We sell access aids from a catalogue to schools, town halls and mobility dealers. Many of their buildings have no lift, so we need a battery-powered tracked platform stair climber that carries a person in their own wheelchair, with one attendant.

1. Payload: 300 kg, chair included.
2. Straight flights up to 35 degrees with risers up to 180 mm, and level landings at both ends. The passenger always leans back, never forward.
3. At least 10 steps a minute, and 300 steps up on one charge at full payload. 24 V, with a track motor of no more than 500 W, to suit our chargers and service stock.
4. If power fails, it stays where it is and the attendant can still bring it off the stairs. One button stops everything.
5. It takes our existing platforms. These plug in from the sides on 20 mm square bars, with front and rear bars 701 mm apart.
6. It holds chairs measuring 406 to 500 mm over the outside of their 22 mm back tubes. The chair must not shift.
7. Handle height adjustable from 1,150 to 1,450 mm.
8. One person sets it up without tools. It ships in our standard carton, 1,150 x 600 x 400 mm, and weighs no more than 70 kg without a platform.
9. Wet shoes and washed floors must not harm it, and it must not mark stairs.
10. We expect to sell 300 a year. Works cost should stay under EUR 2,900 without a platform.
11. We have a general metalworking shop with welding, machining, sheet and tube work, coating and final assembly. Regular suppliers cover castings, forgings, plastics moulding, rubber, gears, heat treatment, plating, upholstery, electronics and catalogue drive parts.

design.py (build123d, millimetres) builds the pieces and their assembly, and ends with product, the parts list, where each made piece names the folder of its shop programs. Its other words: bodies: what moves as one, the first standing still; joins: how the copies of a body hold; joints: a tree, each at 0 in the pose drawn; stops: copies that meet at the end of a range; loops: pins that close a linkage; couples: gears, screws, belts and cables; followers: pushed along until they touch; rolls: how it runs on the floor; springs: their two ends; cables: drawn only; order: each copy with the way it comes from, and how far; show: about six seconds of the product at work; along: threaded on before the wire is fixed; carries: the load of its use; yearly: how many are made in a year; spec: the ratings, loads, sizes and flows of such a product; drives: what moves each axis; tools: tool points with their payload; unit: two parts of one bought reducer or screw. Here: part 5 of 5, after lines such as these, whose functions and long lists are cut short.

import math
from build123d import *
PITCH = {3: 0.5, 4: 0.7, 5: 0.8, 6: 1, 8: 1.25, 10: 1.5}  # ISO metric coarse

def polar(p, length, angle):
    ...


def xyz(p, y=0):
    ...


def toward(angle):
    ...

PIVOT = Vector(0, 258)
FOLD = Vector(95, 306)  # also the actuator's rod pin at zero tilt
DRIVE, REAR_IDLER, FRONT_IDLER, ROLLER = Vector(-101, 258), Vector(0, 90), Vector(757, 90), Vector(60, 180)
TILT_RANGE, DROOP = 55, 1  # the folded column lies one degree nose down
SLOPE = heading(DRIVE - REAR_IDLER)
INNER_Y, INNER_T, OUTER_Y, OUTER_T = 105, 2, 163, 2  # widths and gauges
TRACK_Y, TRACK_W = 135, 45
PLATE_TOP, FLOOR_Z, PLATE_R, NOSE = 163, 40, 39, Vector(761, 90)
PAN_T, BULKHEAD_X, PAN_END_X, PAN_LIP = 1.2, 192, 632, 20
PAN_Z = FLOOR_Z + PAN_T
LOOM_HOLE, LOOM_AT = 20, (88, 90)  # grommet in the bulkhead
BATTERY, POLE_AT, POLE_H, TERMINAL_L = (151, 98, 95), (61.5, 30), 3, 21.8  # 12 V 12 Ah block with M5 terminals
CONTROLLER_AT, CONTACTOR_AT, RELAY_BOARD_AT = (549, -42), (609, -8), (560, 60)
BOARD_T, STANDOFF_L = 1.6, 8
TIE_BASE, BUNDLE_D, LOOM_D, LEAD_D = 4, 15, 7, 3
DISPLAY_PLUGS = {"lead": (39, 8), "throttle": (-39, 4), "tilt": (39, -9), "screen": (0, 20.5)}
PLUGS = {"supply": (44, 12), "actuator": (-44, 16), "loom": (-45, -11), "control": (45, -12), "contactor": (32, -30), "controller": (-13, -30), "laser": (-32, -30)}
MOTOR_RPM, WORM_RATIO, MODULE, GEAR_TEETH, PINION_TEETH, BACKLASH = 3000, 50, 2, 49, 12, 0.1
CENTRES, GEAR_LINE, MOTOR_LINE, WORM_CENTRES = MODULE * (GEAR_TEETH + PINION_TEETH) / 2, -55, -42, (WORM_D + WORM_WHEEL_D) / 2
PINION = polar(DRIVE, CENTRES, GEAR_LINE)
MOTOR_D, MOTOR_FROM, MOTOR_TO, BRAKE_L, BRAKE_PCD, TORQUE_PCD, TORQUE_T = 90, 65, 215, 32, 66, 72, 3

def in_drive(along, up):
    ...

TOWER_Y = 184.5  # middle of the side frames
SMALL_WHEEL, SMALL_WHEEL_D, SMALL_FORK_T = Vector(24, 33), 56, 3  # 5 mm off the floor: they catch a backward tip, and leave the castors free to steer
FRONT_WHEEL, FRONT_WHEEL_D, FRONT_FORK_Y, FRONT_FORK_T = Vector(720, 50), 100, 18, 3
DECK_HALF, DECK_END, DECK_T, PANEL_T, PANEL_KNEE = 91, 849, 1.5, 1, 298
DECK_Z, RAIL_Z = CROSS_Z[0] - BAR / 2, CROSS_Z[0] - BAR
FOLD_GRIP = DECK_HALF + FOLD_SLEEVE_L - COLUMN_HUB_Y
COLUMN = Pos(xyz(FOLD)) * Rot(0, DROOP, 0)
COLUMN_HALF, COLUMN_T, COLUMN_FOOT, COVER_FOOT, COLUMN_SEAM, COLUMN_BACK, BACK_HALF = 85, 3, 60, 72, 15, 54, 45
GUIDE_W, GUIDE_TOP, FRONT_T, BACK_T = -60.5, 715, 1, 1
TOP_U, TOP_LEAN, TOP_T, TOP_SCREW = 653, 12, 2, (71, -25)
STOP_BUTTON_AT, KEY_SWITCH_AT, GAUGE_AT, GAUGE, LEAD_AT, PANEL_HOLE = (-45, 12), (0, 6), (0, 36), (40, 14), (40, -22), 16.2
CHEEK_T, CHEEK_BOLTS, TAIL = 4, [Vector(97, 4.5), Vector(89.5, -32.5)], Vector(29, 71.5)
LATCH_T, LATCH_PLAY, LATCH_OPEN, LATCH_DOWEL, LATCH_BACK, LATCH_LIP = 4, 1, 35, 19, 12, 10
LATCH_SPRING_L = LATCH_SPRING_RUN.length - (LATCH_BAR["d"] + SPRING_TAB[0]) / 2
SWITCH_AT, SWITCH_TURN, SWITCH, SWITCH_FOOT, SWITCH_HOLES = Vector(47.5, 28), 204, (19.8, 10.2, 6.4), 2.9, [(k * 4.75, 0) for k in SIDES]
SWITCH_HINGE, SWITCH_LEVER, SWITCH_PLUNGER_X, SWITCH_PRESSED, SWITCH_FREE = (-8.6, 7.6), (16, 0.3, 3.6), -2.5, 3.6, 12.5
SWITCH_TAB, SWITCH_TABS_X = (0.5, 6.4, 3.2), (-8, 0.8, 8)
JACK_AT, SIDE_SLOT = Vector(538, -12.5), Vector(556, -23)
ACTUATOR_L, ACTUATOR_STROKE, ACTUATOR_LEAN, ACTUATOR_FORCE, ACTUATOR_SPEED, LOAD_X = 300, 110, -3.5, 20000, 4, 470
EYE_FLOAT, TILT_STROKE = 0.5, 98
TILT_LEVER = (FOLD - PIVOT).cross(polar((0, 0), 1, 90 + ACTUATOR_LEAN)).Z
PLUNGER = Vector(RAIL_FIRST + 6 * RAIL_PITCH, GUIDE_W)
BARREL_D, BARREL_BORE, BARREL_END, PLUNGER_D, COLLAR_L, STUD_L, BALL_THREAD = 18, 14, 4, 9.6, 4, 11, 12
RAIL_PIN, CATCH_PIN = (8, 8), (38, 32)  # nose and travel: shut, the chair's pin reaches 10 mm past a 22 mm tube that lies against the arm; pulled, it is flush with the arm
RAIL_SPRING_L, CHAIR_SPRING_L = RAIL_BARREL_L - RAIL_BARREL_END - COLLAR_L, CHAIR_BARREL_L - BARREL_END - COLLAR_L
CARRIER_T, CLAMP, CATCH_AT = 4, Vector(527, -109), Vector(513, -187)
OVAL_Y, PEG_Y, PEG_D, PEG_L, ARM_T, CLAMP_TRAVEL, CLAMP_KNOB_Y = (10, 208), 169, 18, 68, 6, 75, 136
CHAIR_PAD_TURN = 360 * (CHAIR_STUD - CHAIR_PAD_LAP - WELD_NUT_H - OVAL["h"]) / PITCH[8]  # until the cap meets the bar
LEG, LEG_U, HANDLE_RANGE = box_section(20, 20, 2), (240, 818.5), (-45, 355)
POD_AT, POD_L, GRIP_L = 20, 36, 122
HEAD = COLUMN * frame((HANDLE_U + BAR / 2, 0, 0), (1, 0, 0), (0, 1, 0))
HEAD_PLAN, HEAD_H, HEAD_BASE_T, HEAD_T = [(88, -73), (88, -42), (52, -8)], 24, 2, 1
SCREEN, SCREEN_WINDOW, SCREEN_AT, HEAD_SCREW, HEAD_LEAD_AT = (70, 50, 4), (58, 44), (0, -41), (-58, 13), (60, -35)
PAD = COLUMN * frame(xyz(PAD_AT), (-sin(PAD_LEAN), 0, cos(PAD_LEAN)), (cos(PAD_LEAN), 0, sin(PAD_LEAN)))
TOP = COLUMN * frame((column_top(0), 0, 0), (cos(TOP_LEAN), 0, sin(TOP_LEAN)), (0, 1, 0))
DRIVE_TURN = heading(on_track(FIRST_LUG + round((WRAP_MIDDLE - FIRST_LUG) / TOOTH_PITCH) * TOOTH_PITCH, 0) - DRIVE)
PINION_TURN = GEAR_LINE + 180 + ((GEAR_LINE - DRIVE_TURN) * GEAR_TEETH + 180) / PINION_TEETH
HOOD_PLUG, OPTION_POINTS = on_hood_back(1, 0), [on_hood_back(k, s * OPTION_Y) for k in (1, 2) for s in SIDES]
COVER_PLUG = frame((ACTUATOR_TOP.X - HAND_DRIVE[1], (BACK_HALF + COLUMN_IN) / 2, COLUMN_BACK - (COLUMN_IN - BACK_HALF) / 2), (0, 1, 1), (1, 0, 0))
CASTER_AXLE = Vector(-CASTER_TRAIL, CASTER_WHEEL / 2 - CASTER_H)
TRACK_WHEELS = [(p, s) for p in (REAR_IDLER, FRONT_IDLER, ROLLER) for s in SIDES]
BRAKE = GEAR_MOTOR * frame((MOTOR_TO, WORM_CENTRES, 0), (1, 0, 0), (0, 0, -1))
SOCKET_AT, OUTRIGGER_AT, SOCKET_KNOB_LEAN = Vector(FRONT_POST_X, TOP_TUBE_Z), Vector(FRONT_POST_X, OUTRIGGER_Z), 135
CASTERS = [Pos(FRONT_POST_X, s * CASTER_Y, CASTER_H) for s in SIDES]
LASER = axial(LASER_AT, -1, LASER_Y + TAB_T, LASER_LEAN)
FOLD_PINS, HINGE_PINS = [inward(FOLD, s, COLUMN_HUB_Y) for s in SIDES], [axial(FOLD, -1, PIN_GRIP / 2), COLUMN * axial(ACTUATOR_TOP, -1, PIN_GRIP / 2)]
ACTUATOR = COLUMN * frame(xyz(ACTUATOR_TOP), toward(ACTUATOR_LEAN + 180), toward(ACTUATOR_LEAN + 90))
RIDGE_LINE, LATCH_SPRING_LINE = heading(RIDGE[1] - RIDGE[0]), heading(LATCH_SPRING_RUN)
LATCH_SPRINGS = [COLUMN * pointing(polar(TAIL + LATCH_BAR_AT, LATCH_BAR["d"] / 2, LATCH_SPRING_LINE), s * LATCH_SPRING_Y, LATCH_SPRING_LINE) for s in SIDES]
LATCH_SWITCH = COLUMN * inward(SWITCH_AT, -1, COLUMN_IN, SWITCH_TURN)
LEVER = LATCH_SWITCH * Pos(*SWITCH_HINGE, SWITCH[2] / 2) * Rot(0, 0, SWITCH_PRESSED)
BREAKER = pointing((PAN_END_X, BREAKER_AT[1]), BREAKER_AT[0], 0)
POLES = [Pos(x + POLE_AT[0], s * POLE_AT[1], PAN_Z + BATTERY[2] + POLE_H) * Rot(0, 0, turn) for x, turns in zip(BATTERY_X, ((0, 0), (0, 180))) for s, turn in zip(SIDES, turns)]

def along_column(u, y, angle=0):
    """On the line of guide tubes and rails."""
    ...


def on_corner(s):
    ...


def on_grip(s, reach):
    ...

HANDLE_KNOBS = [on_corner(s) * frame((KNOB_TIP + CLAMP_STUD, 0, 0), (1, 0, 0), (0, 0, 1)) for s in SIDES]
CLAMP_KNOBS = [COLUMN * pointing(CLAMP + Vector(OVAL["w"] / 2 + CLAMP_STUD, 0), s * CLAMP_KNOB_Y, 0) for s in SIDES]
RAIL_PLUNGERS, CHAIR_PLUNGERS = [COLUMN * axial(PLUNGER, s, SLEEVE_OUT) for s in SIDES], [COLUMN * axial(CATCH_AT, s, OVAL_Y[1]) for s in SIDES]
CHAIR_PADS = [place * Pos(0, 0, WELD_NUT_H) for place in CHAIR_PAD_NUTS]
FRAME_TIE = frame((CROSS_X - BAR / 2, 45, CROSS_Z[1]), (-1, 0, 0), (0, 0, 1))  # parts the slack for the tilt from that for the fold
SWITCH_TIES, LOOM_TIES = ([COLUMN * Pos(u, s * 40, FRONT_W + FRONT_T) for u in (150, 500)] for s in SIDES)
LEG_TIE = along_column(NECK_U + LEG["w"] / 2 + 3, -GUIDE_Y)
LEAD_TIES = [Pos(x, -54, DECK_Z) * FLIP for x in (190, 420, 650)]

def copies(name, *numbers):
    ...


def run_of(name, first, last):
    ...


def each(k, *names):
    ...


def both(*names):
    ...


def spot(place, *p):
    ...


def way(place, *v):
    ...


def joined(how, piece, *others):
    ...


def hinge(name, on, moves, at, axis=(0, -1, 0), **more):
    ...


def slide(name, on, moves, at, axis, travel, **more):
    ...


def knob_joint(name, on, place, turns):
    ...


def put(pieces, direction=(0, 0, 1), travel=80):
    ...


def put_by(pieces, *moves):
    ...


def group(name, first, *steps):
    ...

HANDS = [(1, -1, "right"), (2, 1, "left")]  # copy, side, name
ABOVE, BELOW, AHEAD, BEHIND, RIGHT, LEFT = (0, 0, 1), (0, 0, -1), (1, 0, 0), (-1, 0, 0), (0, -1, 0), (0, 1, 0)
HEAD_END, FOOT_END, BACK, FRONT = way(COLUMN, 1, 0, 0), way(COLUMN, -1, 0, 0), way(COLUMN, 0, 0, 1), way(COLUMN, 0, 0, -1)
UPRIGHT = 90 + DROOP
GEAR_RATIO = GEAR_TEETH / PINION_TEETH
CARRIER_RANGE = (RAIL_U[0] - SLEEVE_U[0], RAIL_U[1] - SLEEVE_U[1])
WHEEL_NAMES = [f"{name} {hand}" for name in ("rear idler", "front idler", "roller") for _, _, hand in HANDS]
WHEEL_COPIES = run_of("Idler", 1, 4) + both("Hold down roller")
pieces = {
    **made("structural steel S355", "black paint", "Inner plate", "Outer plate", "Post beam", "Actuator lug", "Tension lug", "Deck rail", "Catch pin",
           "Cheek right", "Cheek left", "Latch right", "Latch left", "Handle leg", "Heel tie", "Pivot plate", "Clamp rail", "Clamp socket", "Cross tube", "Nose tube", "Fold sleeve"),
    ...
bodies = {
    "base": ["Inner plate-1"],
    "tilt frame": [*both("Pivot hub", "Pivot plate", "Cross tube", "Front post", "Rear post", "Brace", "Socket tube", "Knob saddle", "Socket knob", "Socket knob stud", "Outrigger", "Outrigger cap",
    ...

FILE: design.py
joins = [
    *joined("weld", "Post beam-1", *both("Actuator lug", "Gusset", "Thread block"), "Gear guard-1"),
    *joined("weld", "Floor pan-1", "Bulkhead-1", "End wall-1", "Battery stop-1"),
    *joined("weld", "Heel tie-1", *both("Tie plug", "Guide carrier")),  # the plugs' seams are ground flush
    *joined("weld", "Hood-1", "Hood back-1"),
    *joined("press", "Hood back-1", *run_of("Option nut", 1, 4)),
    *joined("press", "Floor pan-1", *run_of("Clinch nut", 1, 6), *run_of("Standoff", 1, 4)),
    *joined("press", "End wall-1", *copies("Clinch nut", 7, 8)),
    *joined("press", "Bulkhead-1", *copies("Clinch nut", 9, 10)),
    *joined("snap", "Bulkhead-1", *both("Loom grommet")),
    *joined("glue", "Battery lid-1", *both("Lid seal")),
    *joined("glue", "Foam pad-3", "Bulkhead-1"),
    *joined("glue", "Foam pad-4", "Battery stop-1"),
    *joined("snap", "Hole plug-1", "Hood back-1"),
    *joined("snap", "Hole plug-2", "Column cover-1"),
    *joined("weld", "Latch bar-1", "Latch right-1", "Latch left-1"),
    *joined("snap", "Pinion circlip-1", "Pinion shaft-1"),
    *[join for n in range(1, 7) for join in joined("snap", f"Wheel axle-{n}", *copies("Axle circlip", 2 * n - 1, 2 * n))],
    *joined("weld", "Cross tube-1", "Cross tube-2", "Deck sill-1", *both("Tower panel")),
    *joined("weld", "Deck-1", "Deck sill-1", "Nose tube-1", "Deck brace-1"),
    *joined("weld", "Laser bracket-1", "Nose tube-1"),
    *joined("glue", "Deck-1", *run_of("Lead tie", 1, 3)),
    *joined("glue", "Cross tube-2", "Bundle tie-3"),
    *joined("glue", "Column front-1", *both("Loom tie"), *copies("Lead tie", 4, 5)),
    *joined("weld", "Clamp socket-1", *both("Carrier plate", "Clamp nut"), "Backrest tube-1"),
    *joined("weld", "Backrest tube-1", "Buffer boss-1"),
    *joined("weld", "Column cover-1", *run_of("Weld nut", 1, 4)),
    *joined("weld", "Column beam-1", *copies("Actuator lug", 3, 4)),
    *joined("snap", "Top panel-1", "Battery gauge-1", "Panel grommet-1"),
    *joined("weld", "Handle bar-1", "Display base-1"),
    *joined("press", "Display base-1", *run_of("Standoff", 5, 8), *both("Display nut")),
    *joined("snap", "Display base-1", *both("Display grommet")),
    *joined("glue", "Screen-1", "Display cover-1"),
    *joined("tie", "Leg tie-1", "Handle leg-1"),
    *joined("weld", "Neck lug-1", "Neck tube-1"),
    *joined("weld", "Neck foot-1", "Neck arm-1"),
    *joined("press", "Pad board-1", *both("Tee nut")),
    *joined("glue", "Pad board-1", "Headrest-1"),
    *joined("sew", "Pad cover front-1", "Pad cover back-1"),
    *joined("press", "Left grip-1", "Grip tube-2"),  # stretched over the tube
]

joints = [
    # One inclinometer on the base and one on the handlebar give slope, lean and tilt. On level floor the lean ends at 30 degrees, with the rated load 95 mm ahead of the tracks' heel.
    # On a slope of over 3 degrees the tracks run only at a lean of 28 to 32 degrees, or at full tilt on a steeper flight, and the rocker can only bring the lean nearer to that.
    # At the top nose the tracks stop on the laser's mark, and the attendant keeps the balance while the tilt is changed.
    hinge("tilt", "base", "tilt frame", xyz(PIVOT), range=[0, TILT_RANGE], after={"fold": UPRIGHT}),
    hinge("fold", "tilt frame", "column", xyz(FOLD), range=[0, UPRIGHT], after={"latch": LATCH_OPEN}, holds_by=["Latch right-1", "Catch pin-1"]),
    hinge("latch", "column", "latch", spot(COLUMN, xyz(TAIL)), LEFT, range=[0, LATCH_OPEN]),
    hinge("switch lever", "column", "switch lever", spot(LEVER), way(LEVER, 0, 0, 1), range=[0, SWITCH_FREE - SWITCH_PRESSED]),
    hinge("actuator swing", "column", "actuator", spot(ACTUATOR)),
    slide("stroke", "actuator", "actuator rod", xyz(FOLD), way(ACTUATOR, 0, 0, 1), (0, TILT_STROKE), after={"fold": UPRIGHT}),
    slide("handlebar height", "column", "handlebar", spot(along_column(GUIDE_TOP, 0)), HEAD_END, HANDLE_RANGE,
          after={"fold": UPRIGHT, "handle knob right": 360, "handle knob left": 360}, holds_by=["Handle knob stud-1", "Handle leg-1"]),
    # The handlebar goes up first, to take the headrest's arm out of the carrier's way.
    slide("clamp height", "column", "carrier", spot(along_column(PLUNGER.X, 0)), HEAD_END, CARRIER_RANGE,
          after={"fold": UPRIGHT, "handle knob right": 360, "handle knob left": 360, "handlebar height": 100, "rail pin right": RAIL_PIN[1], "rail pin left": RAIL_PIN[1]}, holds_by=["Rail pin-1", "Clamp rail-1"]),
    hinge("accelerator", "handlebar", "accelerator", spot(on_grip(-1, POD_AT)), way(on_grip(-1, POD_AT), 0, 0, 1), range=[0, 70], holds_by="hand"),
    hinge("track drive", "base", "drive shaft", xyz(DRIVE)),
    hinge("pinion", "base", "pinion", xyz(PINION)),
    hinge("rotor", "base", "rotor", spot(BRAKE), way(BRAKE, 0, 0, 1)),
    hinge("front wheel", "tilt frame", "front wheel", xyz(FRONT_WHEEL), LEFT),
    *[hinge(name, "base", name, xyz(p, s * TRACK_Y)) for name, (p, s) in zip(WHEEL_NAMES, TRACK_WHEELS)],
]

stops = [
    {"joint": "tilt", "at": 0, "between": ["Deck rail-1", "Deck stop-1"]},
    {"joint": "fold", "at": 0, "between": ["Rubber buffer-1", "Deck-1"]},
    {"joint": "fold", "at": UPRIGHT, "between": ["Column side-1", "Catch pin-1"]},
    *[{"joint": "latch", "at": end, "between": ["Latch right-1", "Latch dowel-1"]} for end in (0, LATCH_OPEN)],
    *[{"joint": "handlebar height", "at": end, "between": ["Leg stop screw-1", "Guide tube right-1"]} for end in HANDLE_RANGE],
    *[{"joint": "clamp height", "at": end, "between": ["Carrier sleeve-1", bracket]} for end, bracket in zip(CARRIER_RANGE, copies("Rail bracket", 1, 3))],
]
springs = [{"copy": f"Latch spring-{k}", "from": ["latch", spot(place)], "to": ["column", spot(place, 0, 0, LATCH_SPRING_L)]} for k, place in enumerate(LATCH_SPRINGS, 1)]

for k, s, hand in HANDS:
    guide_tube_copy, cheek = f"Guide tube {hand}-1", f"Cheek {hand}-1"
    bodies.update({
        f"caster {hand}": each(k, "Caster fork"),
        f"caster wheel {hand}": each(k, "Caster wheel"),
        f"small wheel {hand}": each(k, "Small wheel"),
        f"handle knob {hand}": each(k, "Handle knob", "Handle knob stud"),
        f"rail pin {hand}": each(k, "Rail pin", "Rail ball knob"),
        f"clamp knob {hand}": each(k, "Clamp knob", "Clamp knob stud"),
        f"clamp {hand}": each(k, "Clamp bar", "Bar stop screw", "Bar plug", "Bar cap", "Clamp arm", "Clamp peg", "Peg screw", "Chair barrel", "Chair spring", "Chair pad nut"),
        f"chair pin {hand}": each(k, "Chair pin", "Chair ball knob"),
        f"chair pad {hand}": each(k, "Chair pad knob", "Chair pad knob stud", "Chair pad"),
    })
    joins += [
        *joined("weld", f"Inner plate-{k}", *each(1, "Post beam", "Rear tie", "Heel tie", "Front tie", "Floor pan", "Bulkhead", "End wall", "Gear guard"), *each(k, "Guide carrier", "Slope carrier", "Tension lug", "Gusset")),
        *joined("weld", f"Tension lug-{k}", f"Guide carrier-{k}"),
        *joined("glue", f"Inner plate-{k}", f"Bundle tie-{k}"),
        *joined("press", f"Outer plate-{k}", *run_of("Cover nut", 6 * k - 5, 6 * k)),
        *joined("weld", f"Tension yoke-{k}", f"Yoke pad-{k}"),
        *joined("weld", f"Front post-{k}", *both("Cross tube"), *each(k, "Brace", "Rung", "Socket tube", "Outrigger"), f"Rung-{k + 2}"),
        *joined("weld", f"Rear post-{k}", *each(k, "Brace", "Rung", "Wheel fork"), *each(k + 2, "Rung", "Wheel fork")),
        *joined("weld", f"Outrigger-{k}", *each(k, "Outrigger cap", "Caster boss", "Diagonal"), f"Rung-{k + 2}"),
        *joined("weld", f"Diagonal-{k}", f"Rear post-{k}"),
        *joined("weld", f"Socket tube-{k}", *each(k, "Knob saddle", "Hinge plate", "Pivot plate")),
        *joined("weld", f"Pivot plate-{k}", *each(k, "Pivot hub", "Fold sleeve", "Catch pin", "Ear strap", "Tower panel"), "Cross tube-2"),
        *joined("weld", f"Hinge plate-{k}", *both("Cross tube"), *each(k, "Fold sleeve", "Catch pin", "Ear strap", "Deck rail")),
        *joined("weld", f"Deck rail-{k}", *each(1, "Cross tube", "Nose tube", "Deck brace", "Deck")),
        *joined("weld", f"Front fork-{k}", "Deck brace-1"),
        *joined("press", f"Bearing block-{k}", *copies("Block dowel", 2 * k - 1, 2 * k)),
        *joined("glue", f"Foam pad-{k}", f"Battery strap-{k}"),
        *joined("press", f"Pivot hub-{k}", *copies("Pivot bush", 2 * k - 1, 2 * k)),
        *joined("press", f"Fold hub-{k}", f"Fold bush-{k}"),
        *joined("weld", f"Column side-{k}", guide_tube_copy, "Column beam-1", *each(k, "Fold hub", "Panel tab", "Spring tab"), *copies("Weld nut", k + 4, k + 6)),
        *joined("weld", guide_tube_copy, "Column front-1", f"Knob saddle-{k + 2}", *copies("Rail bracket", k, k + 2)),
        *joined("press", cheek, f"Latch dowel-{k}"),
        *joined("weld", f"Loop plate-{k}", "Loop handle-1"),
        *joined("weld", f"Clamp rail-{k}", *copies("Rail plug", k, k + 2)),
        *joined("weld", f"Carrier sleeve-{k}", *each(k, "Carrier plate", "Belt loop", "Rail barrel")),
        *joined("weld", f"Clamp bar-{k}", *each(k, "Bar plug", "Bar cap", "Clamp arm", "Chair pad nut")),
        *joined("glue", f"Chair pad-{k}", f"Chair pad knob stud-{k}"),
        *joined("weld", f"Clamp arm-{k}", f"Chair barrel-{k}"),
        *joined("weld", f"Handle leg-{k}", "Handle bar-1", "Neck tube-1", f"Thread block-{k + 2}"),
        *joined("weld", f"Grip tube-{k}", "Handle bar-1"),
    ]
    joints += [
        hinge(f"caster {hand}", "tilt frame", f"caster {hand}", spot(CASTERS[k - 1]), ABOVE),
        hinge(f"caster wheel {hand}", f"caster {hand}", f"caster wheel {hand}", spot(CASTERS[k - 1], xyz(CASTER_AXLE)), LEFT),
        hinge(f"small wheel {hand}", "tilt frame", f"small wheel {hand}", xyz(SMALL_WHEEL, s * TOWER_Y), LEFT),
        knob_joint(f"handle knob {hand}", "column", HANDLE_KNOBS[k - 1], 14),
        slide(f"rail pin {hand}", "carrier", f"rail pin {hand}", spot(RAIL_PLUNGERS[k - 1]), (0, s, 0), (0, RAIL_PIN[1])),
        knob_joint(f"clamp knob {hand}", "carrier", CLAMP_KNOBS[k - 1], 8),
        slide(f"clamp width {hand}", "carrier", f"clamp {hand}", spot(COLUMN, xyz(CLAMP, s * CLAMP_KNOB_Y)), (0, s, 0), (0, CLAMP_TRAVEL),
              after={f"clamp knob {hand}": 360}, holds_by=each(k, "Clamp knob stud", "Clamp bar")),
        slide(f"chair pin {hand}", f"clamp {hand}", f"chair pin {hand}", spot(CHAIR_PLUNGERS[k - 1]), (0, s, 0), (0, CATCH_PIN[1])),
        {"name": f"chair pad {hand}", "type": "screw", "on": f"clamp {hand}", "moves": f"chair pad {hand}", "at": spot(CHAIR_PADS[k - 1]), "axis": way(CHAIR_PADS[k - 1], 0, 0, 1),
         "pitch": PITCH[8], "range": [0, CHAIR_PAD_TURN]},
    ]
    stops += [
        {"joint": f"handle knob {hand}", "at": 0, "between": each(k, "Handle knob stud", "Handle leg")},
        {"joint": f"clamp knob {hand}", "at": 0, "between": each(k, "Clamp knob stud", "Clamp bar")},
        {"joint": f"clamp width {hand}", "at": 0, "between": [f"Clamp peg-{k}", "Clamp socket-1"]},
        {"joint": f"clamp width {hand}", "at": CLAMP_TRAVEL, "between": [f"Bar stop screw-{k}", "Clamp socket-1"]},
        {"joint": f"chair pad {hand}", "at": 0, "between": each(k, "Chair pad knob", "Chair pad nut")},
        {"joint": f"chair pad {hand}", "at": CHAIR_PAD_TURN, "between": each(k, "Chair pad", "Clamp bar")},
        *[{"joint": f"{kind.lower()} pin {hand}", "at": end, "between": each(k, f"{kind} {part}", guide)}
          for kind, guide, (_, travel) in (("Rail", "Barrel cap", RAIL_PIN), ("Chair", "Chair barrel", CATCH_PIN)) for end, part in ((0, "ball knob"), (travel, "pin"))],
    ]
    springs += [{"copy": f"{name}-{k}", "from": [f"{pin} {hand}", spot(places[k - 1], 0, 0, COLLAR_L)], "to": [body, spot(places[k - 1], 0, 0, COLLAR_L + length)]}
                for name, pin, body, places, length in (("Plunger spring", "rail pin", "carrier", RAIL_PLUNGERS, RAIL_SPRING_L), ("Chair spring", "chair pin", f"clamp {hand}", CHAIR_PLUNGERS, CHAIR_SPRING_L))]


def rings(name, k):
    return each(k, f"{name} bearing inner ring", f"{name} bearing outer ring")


def base_steps():
    yield group("pan", "Floor pan-1", put(copies("Clinch nut", 1, 2), toward(GEAR_LINE + 90), 20), put(run_of("Clinch nut", 3, 6), BELOW, 20), put([*run_of("Standoff", 1, 4), "Battery stop-1"]))
    yield group("end wall", "End wall-1", put(copies("Clinch nut", 7, 8), BELOW, 20))
    yield group("bulkhead", "Bulkhead-1", put(copies("Clinch nut", 9, 10), BELOW, 20))
    yield group("heel tie", "Heel tie-1", put("Tie plug-1", RIGHT), put("Tie plug-2", LEFT))
    yield {"put": ["Inner plate-1"]}
    yield put("@pan", LEFT, 250)
    yield put("@bulkhead", ABOVE, 150)
    yield put("@end wall", ABOVE, 150)
    yield put(each(1, "Post beam", "Rear tie", "Front tie"), LEFT, 250)
    yield put("Gear guard-1", LEFT, 250)
    yield put("Inner plate-2", LEFT)
    yield put("@heel tie", LEFT, 350)
    yield put(both("Actuator lug", "Gusset", "Thread block"), toward(MOTOR_LINE + 90))
    for k, s, _ in HANDS:
        yield put(each(k, "Guide carrier", "Slope carrier"), (0, s, 0))
        yield put(f"Tension lug-{k}", (0, s, 0))
    for k, s, _ in HANDS:
        yield put(f"Bundle tie-{k}", (0, -s, 0), 30)
    yield put([*both("Loom grommet"), "Foam pad-3"], AHEAD, 30)
    yield put("Foam pad-4", BEHIND, 30)
    yield put(both("Deck stop"))
    yield put(both("Buffer nut"), BELOW)


def drive_steps():
    yield group("gear motor", each(1, "Gearbox housing", "Worm wheel", "Motor stator", "Motor rotor"), put(each(1, "Brake body", "Brake disc"), toward(MOTOR_LINE)),
                put(run_of("Brake screw", 1, 3), toward(MOTOR_LINE)), put("Torque arm-1", LEFT), put(run_of("Torque arm screw", 1, 4), LEFT))
    yield group("pinion", "Pinion shaft-1", put("Pinion key-1", toward(PINION_TURN)), put("@gear motor", LEFT, 200), put("Pinion circlip-1", LEFT),
                put(rings("Pinion", 1), RIGHT), put(rings("Pinion", 2), LEFT))
    yield group("shaft", "Drive shaft-1", put("Gear key-1", toward(DRIVE_TURN + 180)), put("Gear key-2", toward(DRIVE_TURN)), put("Drive gear-1", RIGHT, 120),
                put(rings("Drive", 1), RIGHT), put(rings("Drive", 2), LEFT))
    yield group("drive", "@shaft", put("@pinion", toward(GEAR_LINE)), put(each(1, "Drive support ring", "Pinion support ring"), RIGHT), put("Bearing block-1", RIGHT),
                put(each(1, "Drive wave washer", "Pinion wave washer"), LEFT), put("Bearing block-2", LEFT), put("Shaft spacer-1", RIGHT), put("Shaft spacer-2", LEFT),
                put(copies("Wheel key", 1, 2), toward(DRIVE_TURN + 180)), put(copies("Wheel key", 3, 4), toward(DRIVE_TURN)))
    yield put("@drive", toward(MOTOR_LINE + 180), 400)
    # The screws go in first, snug, and lead the press's force into the side plate, past bearings and gears. The dowels' chamfers draw the block to its place; then the screws are torqued.
    for k, s, _ in HANDS:
        yield put(run_of("Block screw", 4 * k - 3, 4 * k), (0, s, 0))
        yield put(copies("Block dowel", 2 * k - 1, 2 * k), (0, s, 0))
        for name in ("Drive wheel", "End washer", "End screw"):
            yield put(f"{name}-{k}", (0, s, 0))


def wheel_steps():
    for k, s, hand in HANDS:
        out, within = (0, s, 0), (0, -s, 0)
        yield put(f"Track guide-{k}", BELOW)
        yield put(run_of("Guide screw", 4 * k - 3, 4 * k), BELOW)
        yield put(run_of("Guide nut", 4 * k - 3, 4 * k), ABOVE, 30)
        yield put(f"Slope guide-{k}", toward(SLOPE + 90))
        yield put(copies("Guide screw", 2 * k + 7, 2 * k + 8), toward(SLOPE + 90))
        yield put(copies("Guide nut", 2 * k + 7, 2 * k + 8), toward(SLOPE - 90), 30)
        yield group(f"tension screw {hand}", f"Tension screw-{k}", put(f"Tension nut-{k}", AHEAD))
        yield put(f"@tension screw {hand}", BEHIND, 40)
        yield group(f"yoke {hand}", f"Tension yoke-{k}", put(f"Yoke pad-{k}", BEHIND))
        yield put(f"@yoke {hand}", out)
        for n in (k, k + 2, k + 4):
            name = WHEEL_NAMES[n - 1]
            yield group(name, WHEEL_COPIES[n - 1], put(rings("Idler", 2 * n - 1), within), put(f"Wheel axle-{n}", out), put(rings("Idler", 2 * n), out),
                        put(f"Axle circlip-{2 * n - 1}", within), put(f"Axle circlip-{2 * n}", out))
            yield put(f"@{name}", AHEAD if n == k + 2 else out, 120)
        yield put(f"Axle washer-{k}", within, 40)
        yield put_by(copies("Axle screw", k, k + 2, k + 4), (0, -s * 40, 0), toward(32) * 450)


def track_steps():
    for k, s, hand in HANDS:
        out, within = (0, s, 0), (0, -s, 0)
        yield put(f"Track-{k}", out)  # lifted over the guides' lips while the tensioner is slack
        yield group(f"outer plate {hand}", f"Outer plate-{k}", put(run_of("Cover nut", 6 * k - 5, 6 * k), within))
        yield put(f"@outer plate {hand}", out)
        yield put(f"Axle washer-{k + 2}", out)
        yield put([*copies("Axle screw", k + 6, k + 8, k + 10), *copies("Tie screw", 2 * k - 1, 2 * k)], out)
        yield put([f"Long cover {hand}-1", f"Rear cover {hand}-1"], out)
        yield put(run_of("Cover screw", 6 * k - 5, 6 * k), out)


def battery_box_steps():
    yield put_by("Circuit breaker-1", (-50, 0, 0), (0, 0, 150))
    yield put("Breaker nut-1", AHEAD, 30)
    yield put(each(1, "Motor controller", "Contactor", "Relay board"), ABOVE, 150)
    yield put(run_of("Unit screw", 1, 4), BELOW)
    yield put(run_of("Board screw", 1, 4), ABOVE, 150)
    for k, _, _ in HANDS:
        yield group(f"strap {k}", f"Battery strap-{k}", put(f"Foam pad-{k}", BELOW, 120))
    yield group("lid", "Battery lid-1", put("Lid seal-1", RIGHT, 20), put("Lid seal-2", LEFT, 20))
    # The looms are laid through the grommets and plugged before the lid goes on.
    for name in (*both("Battery"), "@strap 1", "@strap 2", *[run_of(name, 1, 4) for name in ("Strap screw", "Ring terminal", "Terminal screw")], "@lid", run_of("Lid washer", 1, 4), run_of("Lid screw", 1, 4)):
        yield put(name, ABOVE, 150)


def frame_core_steps():
    """Welded first. Its fold sleeves and pivot hubs are then reamed in line from both sides, while no tower stands in the reamer's way."""
    yield put("Cross tube-2")
    yield put(both("Deck rail"), BELOW)
    yield put(each(1, "Nose tube", "Deck brace"), BELOW)
    yield put("Deck sill-1")
    yield put("Deck-1")
    yield put([*both("Front fork"), "Laser bracket-1"], BELOW)
    for k, s, _ in HANDS:
        out = (0, s, 0)
        yield put(f"Hinge plate-{k}", out, 150)
        yield put(f"Pivot plate-{k}", out, 150)
        yield put(each(k, "Socket tube", "Fold sleeve", "Pivot hub", "Catch pin"), out, 150)
        yield put(f"Ear strap-{k}", toward(RIDGE_LINE + 90))


def tilt_frame_steps():
    for k, s, _ in HANDS:
        out = (0, s, 0)
        yield put(f"Front post-{k}", out)
        yield put(f"Outrigger-{k}", out, 150)
        yield put(copies("Rung", k, k + 2), out)
        yield put(f"Rear post-{k}", out)
        yield put(each(k, "Brace", "Outrigger cap"), out)
        yield put(each(k, "Diagonal", "Knob saddle", "Caster boss"))
        yield put(copies("Wheel fork", k, k + 2), BELOW)
        yield put(f"Tower panel-{k}", AHEAD)
    for k, s, _ in HANDS:
        yield put(f"Pivot bush-{2 * k - 1}", (0, -s, 0), 40)
        yield put(f"Pivot bush-{2 * k}", (0, s, 0))
        yield put(each(k, "Small wheel", "Small wheel sleeve"), BELOW)
        yield put(f"Small wheel screw-{k}", (0, -s, 0))
        yield put(f"Small wheel nut-{k}", (0, s, 0))
        yield put(each(k, "Caster head", "Caster fork", "Caster wheel"), BELOW)
        yield put(f"Caster screw-{k}")
    yield put(each(1, "Front wheel", "Front wheel sleeve"), BELOW)
    yield put("Front wheel screw-1", RIGHT)
    yield put("Front wheel nut-1", LEFT)
    yield put(run_of("Lead tie", 1, 3), BELOW)
    yield put("Bundle tie-3", BEHIND, 30)
    yield put("Laser pointer-1", way(LASER, 0, 0, 1))
    yield put("Laser screw-1", way(LASER, 0, 0, 1))
    yield put([*both("Socket knob"), *both("Socket knob stud")], toward(SOCKET_KNOB_LEAN))


def handlebar_steps():
    yield put(both("Handle leg"), FOOT_END)
    yield put(copies("Thread block", 3, 4), FOOT_END)
    yield put("Neck tube-1", FRONT)
    yield put("Neck lug-1", FRONT)
    yield put("Grip tube-1", RIGHT)
    yield put("Grip tube-2", LEFT)
    yield put("Display base-1", HEAD_END)
    yield put([*run_of("Standoff", 5, 8), *both("Display grommet")], HEAD_END)
    yield put("Display nut-1", LEFT, 15)
    yield put("Display nut-2", RIGHT, 15)
    for name in ("Display board-1", run_of("Board screw", 5, 8), "@display cover"):
        yield put(name, HEAD_END)
    yield put("Display screw-1", RIGHT, 20)
    yield put("Display screw-2", LEFT, 20)
    yield put(each(1, "Accelerator pod", "Twist grip", "Direction rocker"), way(on_grip(-1, 0), 0, 0, 1), 200)
    yield put(each(1, "Tilt pod", "Tilt rocker"), way(on_grip(1, 0), 0, 0, 1), 200)
    for k, s, _ in HANDS:
        yield put(f"Pod screw-{k}", way(on_grip(s, 0), 0, 1, 0), 30)
    yield put("Left grip-1", way(on_grip(1, 0), 0, 0, 1), 200)
    yield {"put": ["Leg tie-1"], "in_place": "tied"}
    yield put("@headrest", FRONT)
    yield put("Neck screw-1", RIGHT, 20)


def clamp_groups():
    for k, s, hand in HANDS:
        out, within = (0, s, 0), (0, -s, 0)
        yield group(f"clamp {hand}", f"Clamp bar-{k}", put(f"Bar plug-{k}", within), put(each(k, "Bar cap", "Clamp arm"), out), put(f"Chair barrel-{k}", out),
                    put(f"Chair pad nut-{k}", BACK, 30), put(each(k, "Chair pad knob", "Chair pad knob stud"), BACK), put(f"Chair pad-{k}", FRONT, 40),
                    put(f"Chair spring-{k}", within), put(f"Chair pin-{k}", within), put(f"Chair ball knob-{k}", out), put(f"Clamp peg-{k}", HEAD_END), put(f"Peg screw-{k}", FOOT_END))
        yield group(f"rail {hand}", f"Clamp rail-{k}", put(f"Rail plug-{k}", FOOT_END), put(f"Rail plug-{k + 2}", HEAD_END))


def carrier_steps():
    yield put("Backrest tube-1", BACK)
    for k, s, _ in HANDS:
        yield put(f"Carrier plate-{k}", (0, s, 0))
        yield put(f"Carrier sleeve-{k}", BACK)
        yield put(each(k, "Belt loop", "Rail barrel"), (0, s, 0))
        yield put(f"Clamp nut-{k}", HEAD_END)
    yield put("Buffer boss-1", FRONT)
    yield put("Rubber buffer-1", FRONT)
    for k, s, hand in HANDS:
        out = (0, s, 0)
        yield put(f"@clamp {hand}", out, 200)
        yield put(f"Bar stop screw-{k}", FOOT_END)
        yield put(each(k, "Clamp knob", "Clamp knob stud"), HEAD_END)
        yield put(f"@rail {hand}", HEAD_END, 400)
        for name in each(k, "Rail pin", "Plunger spring", "Barrel cap", "Rail ball knob"):
            yield put(name, out)

def column_steps():
    yield put("Guide tube right-1", RIGHT)
    yield put("Guide tube left-1", LEFT)
    yield put(both("Column side"), BACK)
    yield put("Column beam-1", BACK)
    yield put([*copies("Actuator lug", 3, 4), *both("Panel tab", "Spring tab")], BACK)
    for k, s, _ in HANDS:
        yield put([f"Fold hub-{k}", *copies("Rail bracket", k, k + 2)], (0, s, 0))
        yield put(f"Knob saddle-{k + 2}", way(on_corner(s), 1, 0, 0))
        yield put(copies("Weld nut", k + 4, k + 6), (0, -s, 0), 30)
    for k, s, _ in HANDS:
        yield put(f"Fold bush-{k}", (0, s, 0))
    yield put([*both("Loom tie"), *copies("Lead tie", 4, 5)], BACK, 120)
    yield put(each(1, "Latch switch", "Switch lever"), LEFT, 30)
    yield put(both("Switch screw"), RIGHT, 20)
    yield put(both("Switch nut"), LEFT, 20)
    yield put("Charging socket-1", LEFT)
    yield put("Socket nut-1", RIGHT, 30)
    yield put("@top panel", way(TOP, 0, 1, 0), 150)
    yield put(both("Panel screw"), way(TOP, 0, 0, 1), 30)
    yield put("@handlebar", HEAD_END, 520)
    yield put(both("Leg stop screw"), BACK, 120)
    yield put(each(1, "Actuator housing", "Actuator rod"), BACK, 120)
    yield put("Hinge pin-2", RIGHT, 45)
    yield put("E-clip-4", way(HINGE_PINS[1], -1, 0, 0), 15)
    yield put("@column cover", way(TOP, 0, 1, 0), 120)
    yield put("@loop handle", BACK, 150)
    yield put("@latch", BACK, 100)
    yield put(both("Latch spring"), BACK, 100)
    for k, s, hand in HANDS:
        yield put(f"Latch bush-{k}", (0, -s, 0), 30)
        yield put(each(k, "Handle knob", "Handle knob stud"), way(on_corner(s), 1, 0, 0))
        yield put(f"@cheek {hand}", (0, s, 0))
        yield put(f"Latch washer-{k}", (0, s, 0))
        yield put([f"Latch screw-{k}", *copies("Cheek screw", 2 * k - 1, 2 * k), *copies("Loop screw", 2 * k - 1, 2 * k)], (0, s, 0))
    yield put("@carrier", FRONT, 120)
    yield put(both("Strap guide"), FRONT, 50)
    yield put(both("Rail screw"), FOOT_END, 25)
    yield put(copies("Rail screw", 3, 4), HEAD_END, 25)


order = [
    *base_steps(), *wheel_steps(), *drive_steps(), *track_steps(), *battery_box_steps(),
    group("frame core", "Cross tube-1", *frame_core_steps()),
    group("tilt frame", "@frame core", *tilt_frame_steps()),
    put("@tilt frame", toward(66), 400),
    *[step for k, s, _ in HANDS for step in (put(f"Pivot pin-{k}", (0, -s, 0), 65), put(f"Pivot screw-{k}", (0, s, 0)))],
    group("hood back", "Hood back-1", *[put(f"Option nut-{k}", way(place, 0, 0, -1), 15) for k, place in enumerate(OPTION_POINTS, 1)]),
    group("hood", "Hood-1", put("@hood back", toward(MOTOR_LINE + 180)), put("Hole plug-1", way(HOOD_PLUG, 0, 0, 1)),
          *[put(f"Option screw-{k}", way(place, 0, 0, 1), 15) for k, place in enumerate(OPTION_POINTS, 1)]),
    put("@hood", toward(130), 250),
    put(both("Hood screw"), toward(MOTOR_LINE + 180)),
    put(copies("Hood screw", 3, 4), toward(GEAR_LINE - 90)),
    group("display cover", "Display cover-1", put("Screen-1", FOOT_END)),
    group("neck", "Neck arm-1", put("Neck foot-1", way(PAD, 0, 0, -1))),
    group("headrest", "Pad board-1", *[put(names, way(PAD, 0, 0, -1)) for names in (both("Tee nut"), "Headrest-1", "Pad cover front-1")],
          *[put(names, way(PAD, 0, 0, 1)) for names in ("Pad cover back-1", "@neck", both("Pad screw"))]),
    group("handlebar", "Handle bar-1", *handlebar_steps()),
    group("top panel", "Top panel-1", *[put(names, way(TOP, 0, 0, 1)) for names in (each(1, "Emergency stop body", "Emergency stop head"), each(1, "Key switch", "Start key"), each(1, "Battery gauge", "Panel grommet"))],
          put(both("Panel nut"), way(TOP, 0, 0, -1))),
    group("column cover", "Column cover-1", put(copies("Weld nut", 1, 3), LEFT, 30), put(copies("Weld nut", 2, 4), RIGHT, 30), put("Hole plug-2", way(COLUMN * COVER_PLUG, 0, 0, 1))),
    group("loop handle", "Loop handle-1", put("Loop plate-1", RIGHT), put("Loop plate-2", LEFT)),
    *[group(f"cheek {hand}", f"Cheek {hand}-1", put(f"Latch dowel-{k}", (0, s, 0))) for k, s, hand in HANDS],
    group("latch", "Latch bar-1", put("Latch right-1", RIGHT), put("Latch left-1", LEFT), put("Thumb tab-1", FRONT), put("Thumb tab screw-1", FRONT)),
    *clamp_groups(),
    group("carrier", "Clamp socket-1", *carrier_steps()),
    group("column", "Column front-1", *column_steps()),
    put("@column", ABOVE, 300),
    put(both("Fold shim"), toward(135), 150),
    *[put(f"Fold pin-{k}", (0, -s, 0), FOLD_GRIP + 6) for k, s, _ in HANDS],
    put("Hinge pin-1", RIGHT, 45),
    *[put(f"E-clip-{k}", way(pin, -1, 0, 0), 15) for k, pin in enumerate([*FOLD_PINS, HINGE_PINS[0]], 1)],
]


def cable(d, finish, start, end, *points):
    """Runs through (body, point) pairs; it leaves along start and arrives along end."""
    spots = [Vector(p) for _, p in points]
    ways = [Vector(start), *[(b - a).normalized() + (c - b).normalized() for a, b, c in zip(spots, spots[1:], spots[2:])], Vector(end)]
    return {"d": d, "finish": f"{finish} rubber", "through": [[body, list(p), list(v.normalized())] for (body, _), p, v in zip(points, spots, ways)]}


def on(body, *points, place=Location()):
    return [(body, spot(place, p)) for p in points]


def stud(unit, x, y, height):
    return (unit[0] + x, unit[1] + y, PAN_Z + height + 8)


def lug(k):
    return spot(POLES[k], TERMINAL_L, 0, 2.8)


def breaker_stud(s):
    return spot(BREAKER, s * 9, 0, -41)


def plug(name, aside=0):
    return (RELAY_BOARD_AT[0] + PLUGS[name][0] + aside, RELAY_BOARD_AT[1] + PLUGS[name][1], FLOOR_Z + STANDOFF_L + BOARD_T + 10)


def display_plug(name):
    return (SCREEN_AT[0] + DISPLAY_PLUGS[name][0], SCREEN_AT[1] + DISPLAY_PLUGS[name][1], STANDOFF_L + BOARD_T + 6.5)


def into_display(s, aside, name):
    x, y = HEAD_LEAD_AT[0], HEAD_LEAD_AT[1] + aside
    return on("handlebar", (s * x, y, -16), (s * x, y, 3), (s * (x - 5), y, 13), display_plug(name), place=HEAD)


def past_batteries(s, dy, dz):
    tied = s * (INNER_Y - TIE_BASE - BUNDLE_D / 2)
    return [(x, y + dy, LOOM_AT[1] + dz) for x, y in ((460, s * LOOM_AT[0]), (BULKHEAD_X + 20, s * LOOM_AT[0]), (BULKHEAD_X - 10, s * LOOM_AT[0]), (BULKHEAD_X - 34, tied))]


def slack_loop(y, end):
    """Hangs beside the motor and drifts across toward y = end. From tie to tie it is over 300 mm long, of which the full tilt draws 250 straight."""
    return [(128, y, 68), (98, y, 58), (78, y, 80), (62, y, 108), (38, y, 126), (32, (3 * y + end) / 4, 152), (52, (y + end) / 2, 173), (76, (y + 3 * end) / 4, 171)]


def past_frame(y, aside):
    """Up from the slack loop, and through the tie on the tilt frame."""
    low, high = (FRAME_TIE * Pos(x, aside, TIE_BASE + BUNDLE_D / 2) for x in (-15, 15))
    return [*on("base", *slack_loop(y, low.position.Y)), *on("tilt frame", low.position - Vector(13, -3, 21), low.position, high.position)]


def fold_loop(y, *points):
    """Arches past the fold axis, inside the column's foot, and sinks as the column is raised."""
    return on("column", *[(u, y, w) for u, w in points], place=COLUMN)


def in_ties(body, ties, d):
    return [(body, spot(tie, x, 0, TIE_BASE + d / 2)) for tie in ties for x in (-15, 15)]


def coil(start, end, r, turns):
    axis = Plane(origin=start, z_dir=Vector(end) - Vector(start))
    return [axis.from_local_coords(polar((0, 0, (Vector(end) - Vector(start)).length * k / (4 * turns)), r, 90 * k)) for k in range(4 * turns + 1)]


# The screen's flat lead lies in a loop between board and screen, so that it is plugged with the cover lifted.
SCREEN_LEAD = [(0, DISPLAY_PLUGS["screen"][1] - 6, 12.5), (0, 4, 14), (0, -12, 14.5), (12, -20, 14.5), (24, -10, 15), (24, 4, 15.5), (24, 12, HEAD_H - HEAD_T - SCREEN[2])]
PANEL_OUT, PANEL_IN = way(TOP, 0, 0, 1), way(TOP, 0, 0, -1)
cables = [
    cable(6, "red", AHEAD, AHEAD, *on("base", lug(0), (385, -18, 145), (420, 12, 145.5), (445, 28, 145), lug(3))),
    cable(6, "red", AHEAD, AHEAD, *on("base", lug(2), (535, -38, 132), (562, -56, 102), breaker_stud(1))),
    cable(6, "red", BEHIND, BELOW, *on("base", breaker_stud(-1), (574, -74, 100), (572, -45, 112), (592, -24, 120), stud(CONTACTOR_AT, -6, -12, 48))),
    cable(6, "red", ABOVE, BELOW, *on("base", stud(CONTACTOR_AT, -6, 12, 48), (585, 4, 120), (540, 3, 114), stud(CONTROLLER_AT, -24, 45, 36))),
    cable(6, "black", AHEAD, BELOW, *on("base", lug(1), (385, 40, 145), (440, 44, 145.5), (495, 44, 144), (522, 20, 134), (525, -12, 112), stud(CONTROLLER_AT, -24, 25, 36))),
    *[cable(5, colour, ABOVE, LEFT, *on("base", stud(CONTROLLER_AT, -24, y, 36), (505, (CONTROLLER_AT[1] + y - LOOM_AT[0]) / 2 + dy, 104), *past_batteries(-1, dy, 3), (134, -84 + dy, 104 - 2 * dy),
                                        xyz(in_drive(190 + dy, WORM_CENTRES - 3 * dy), -MOTOR_D / 2)))
      for colour, y, dy in (("red", -25, 2.7), ("black", -45, -2.7))],
    cable(3, "black", ABOVE, LEFT, *on("base", stud(CONTROLLER_AT, 0, -20, 36), (535, -76, 104), (498, -96, 92), *past_batteries(-1, -2, -3), (140, -86, 88), (136, -62, 88), xyz(in_drive(MOTOR_TO + 20, WORM_CENTRES), -38))),
    cable(4, "grey", ABOVE, BELOW, *on("base", plug("controller"), (556, 12, 98), (568, -12, 102), stud(CONTROLLER_AT, 24, 20, 36))),
    cable(4, "grey", ABOVE, BELOW, *on("base", plug("contactor"), (600, 26, 100), (616, 6, 116), stud(CONTACTOR_AT, 12, 0, 48))),
    cable(3, "red", ABOVE, BELOW, *on("base", plug("control"), (604, 38, 110), (602, 0, 132), stud(CONTACTOR_AT, -6, -12, 48))),
    cable(4, "red", ABOVE, BELOW, *on("base", plug("supply", -2), (598, 56, 100), (596, 22, 120), stud(CONTACTOR_AT, -6, 12, 48))),
    cable(4, "black", ABOVE, BELOW, *on("base", plug("supply", 2), (590, 62, 94), (548, 26, 124), (530, -8, 112), stud(CONTROLLER_AT, -24, 25, 36))),
    cable(LEAD_D, "black", ABOVE, way(LASER, 0, 0, -1), *on("base", plug("laser"), (514, 22, 90), (507, -30, 92), (502, -72, 88), *past_batteries(-1, 2, -3), *slack_loop(-76, -54)),
          *on("tilt frame", (116, -54, 163)), *in_ties("tilt frame", LEAD_TIES, LEAD_D), *on("tilt frame", (700, -54, 146), (740, -56, 142), (790, -60, 138), (795, -92, 136)), *on("tilt frame", (-3, 13, 18), place=LASER)),
    cable(6, "black", ABOVE, HEAD_END, *on("base", plug("actuator"), (500, 84, 84), *past_batteries(1, 0, -4)), *past_frame(92, 3.6),
          *fold_loop(49, (6, -44), (-6, -10), (6, 22), (40, 29), (72, 28), (94, 2)), *on("actuator", (0, 48, 180), place=ACTUATOR)),
    cable(LOOM_D, "black", ABOVE, PANEL_OUT, *on("base", plug("loom"), (510, 60, 92), (490, 80, 98), *past_batteries(1, 0, 3)), *past_frame(82, -3.6),
          *fold_loop(41, (8, -44), (-2, -10), (12, 22), (46, 28), (78, 12), (90, -28), (108, -56)), *in_ties("column", LOOM_TIES, LOOM_D), *on("column", (570, 0, -30), place=COLUMN), *on("column", (*STOP_BUTTON_AT, TOP_T - 30), place=TOP)),
    cable(LEAD_D, "black", way(LATCH_SWITCH, 0, -1, 0), PANEL_OUT, *on("column", (SWITCH_TABS_X[1], -SWITCH_FOOT - SWITCH_TAB[1], SWITCH[2] / 2), place=LATCH_SWITCH),
          *on("column", (56, -76, -12), (72, -54, -38), (100, -42, -60), place=COLUMN), *in_ties("column", SWITCH_TIES, LEAD_D), *on("column", (570, -44, -30), place=COLUMN),
          *on("column", (*STOP_BUTTON_AT, TOP_T - 30), place=TOP)),
    cable(3, "red", PANEL_IN, PANEL_OUT, *on("column", (*STOP_BUTTON_AT, TOP_T - 30), (-22, 12, -48), (*KEY_SWITCH_AT, TOP_T - 26), place=TOP)),
    cable(3, "black", PANEL_IN, PANEL_OUT, *on("column", (*KEY_SWITCH_AT, TOP_T - 26), (0, 22, -40), (*GAUGE_AT, TOP_T - 16), place=TOP)),
    cable(4, "black", RIGHT, PANEL_OUT, *on("column", xyz(JACK_AT, COLUMN_HALF - 13), (575, 25, -5), place=COLUMN), *on("column", (*KEY_SWITCH_AT, TOP_T - 26), place=TOP)),
    cable(4, "black", PANEL_IN, RIGHT, *on("column", (*KEY_SWITCH_AT, TOP_T - 26), (20, -10, -46), (*LEAD_AT, -20), (*LEAD_AT, 12), place=TOP),
          *on("column", *coil((716, 42, -12), (744, 30, 4), 12, 3), place=COLUMN), *on("handlebar", *coil((750, 25, -30), (810, 45, -34), 12, 7), place=COLUMN),
          *into_display(1, 1.6, "lead")),
    *[cable(LEAD_D, "black", way(on_grip(s, 0), -1, 0, 0), (0, -s, 0), *on("handlebar", (x, 0, POD_L / 2), (x - 18, 0, 4), place=on_grip(s, POD_AT)), *loop, *into_display(s, -2, name))
      for s, x, name, loop in ((-1, -49, "throttle", on("handlebar", (-26, 16, -26), *[(0, (LEG["h"] + LEAD_D) / 2, z) for z in (-8, 6)], place=LEG_TIE)),
                               (1, -22, "tilt", on("handlebar", (HEAD_LEAD_AT[0] + 14, HEAD_LEAD_AT[1], -48), place=HEAD)))],
    cable(1, "grey", FRONT, HEAD_END, *on("handlebar", *[(x, SCREEN_AT[1] + y, z) for x, y, z in SCREEN_LEAD], place=HEAD)),
]

product = {
    "name": "Tracked platform stair climber",
    "yearly": 300,
    "pieces": pieces,
    "bodies": bodies,
    "joins": joins,
    "joints": joints,
    "stops": stops,
    "springs": springs,
    "followers": [{"joint": "switch lever", "between": ["Switch lever-1", "Latch right-1"], "toward": 1}],
    "loops": [{"between": ["actuator rod", "base"], "at": list(xyz(FOLD)), "axis": [0, 1, 0]}],
    "couples": [
        {"follows": "pinion", "drive": "track drive", "ratio": -GEAR_RATIO, "between": ["Pinion shaft-1", "Drive gear-1"]},
        {"follows": "rotor", "drive": "pinion", "ratio": WORM_RATIO, "between": ["Motor rotor-1", "Worm wheel-1"], "unit": True},
        *[{"follows": name, "drive": "track drive", "between": [wheel, f"Drive wheel-{k % 2 + 1}"], "belt": f"Track-{k % 2 + 1}", **({"crossed": True} if k > 3 else {})}
          for k, (name, wheel) in enumerate(zip(WHEEL_NAMES, WHEEL_COPIES))],
    ],
    "drives": [
        {"joint": "track drive", "by": ["Motor stator-1", "Motor rotor-1"], "rated": 175, "peak": 330, "speed": round(6 * MOTOR_RPM / WORM_RATIO / GEAR_RATIO), "brake": True},
        {"joint": "tilt", "by": ["Actuator housing-1", "Actuator rod-1"], "rated": round(ACTUATOR_FORCE * TILT_LEVER / 1000), "peak": round(1.2 * ACTUATOR_FORCE * TILT_LEVER / 1000),
         "speed": round(math.degrees(ACTUATOR_SPEED / TILT_LEVER), 1)},  # it needs no brake: its screw locks itself
    ],
    # The chair stands on a platform, which isn't fitted. It straddles the deck, on bars in the cross tubes behind the load and in the nose tube ahead of it, so no tube is twisted
    "tools": [{"on": "Deck-1", "at": [LOAD_X, 0, DECK_Z + DECK_T], "payload_kg": 300}],
    "rolls": {"along": [1, 0, 0], "wheels": [["front wheel", "Front wheel-1"], *[[f"caster wheel {hand}", f"Caster wheel-{k}"] for k, _, hand in HANDS]]},
    # Battery rail, 24 V, 39 A rated and 65 A for seconds: two 12 V blocks in series, ring terminals and 6 mm2 leads, 50 A breaker, 80 A contactor.
    # Drive rail, behind the contactor: the motor controller and the relay board's actuator stage.
    # Track motor, 24 V 27 A: motor controller, two 4 mm2 leads through the right grommet. Its limits are 23 A lasting and 44 A for seconds, which give the drive's rated and peak torque.
    # Brake, 24 V 0.6 A: own lead from the motor controller, which lifts it only while it drives, and drops it on a fault or a runaway.
    # Actuator, 24 V 11 A, 13 A peak: 15 A fuse, two 16 A relays that change over without current, MOSFET and shunt; own lead through the left grommet.
    # Switched rail, 24 V 0.5 A: from ahead of the contactor through its own 3 A fuse, by the main loom to the key switch, the stop button and the latch switch in series. It feeds the coils of
    # contactor and relays, so the stop button or an open hook cuts the power of both drives and drops the brake. The charging socket and the gauge hang on the main loom.
    # Logic rail, 5 V 0.3 A: regulator on the relay board; laser pointer by its own lead, display board by the main loom and the coiled lead.
    # 3.3 V 0.1 A: regulator on the display board, for its processor, inclinometer and screen. Throttle and rockers: pod leads to the display board.
    # 3.3 V 1 mA: regulator on the relay board, for the base's inclinometer. The display board sends its lean with every command; without both angles neither drive runs.
    "cables": cables,
    "order": order,
    "show": [
        {"move": {"latch": LATCH_OPEN}, "seconds": 0.3},
        {"move": {"fold": UPRIGHT}, "seconds": 1.5},
        {"move": {"latch": 0, "handle knob right": 360, "handle knob left": 360}, "seconds": 0.3},
        {"move": {"handlebar height": 200}, "seconds": 0.8},
        {"move": {"roll": -300, "handle knob right": 0, "handle knob left": 0}, "seconds": 1},
        {"move": {"fold": UPRIGHT, "tilt": 30, "accelerator": 60, "track drive": 180}, "seconds": 1.8},
        {"move": {"fold": UPRIGHT, "tilt": 30, "track drive": 540}, "seconds": 1.5, "steady": True},
    ],
    "carries": [{"on": [*both("Cross tube"), "Nose tube-1"], "newtons": 3000}, {"on": ["Deck-1"], "newtons": 3000}],  # on a platform, or as goods on the bare deck
    "spec": {"size": [1150, 600, 400], "grams": 70000, "volts": 24, "watts": 500},
}
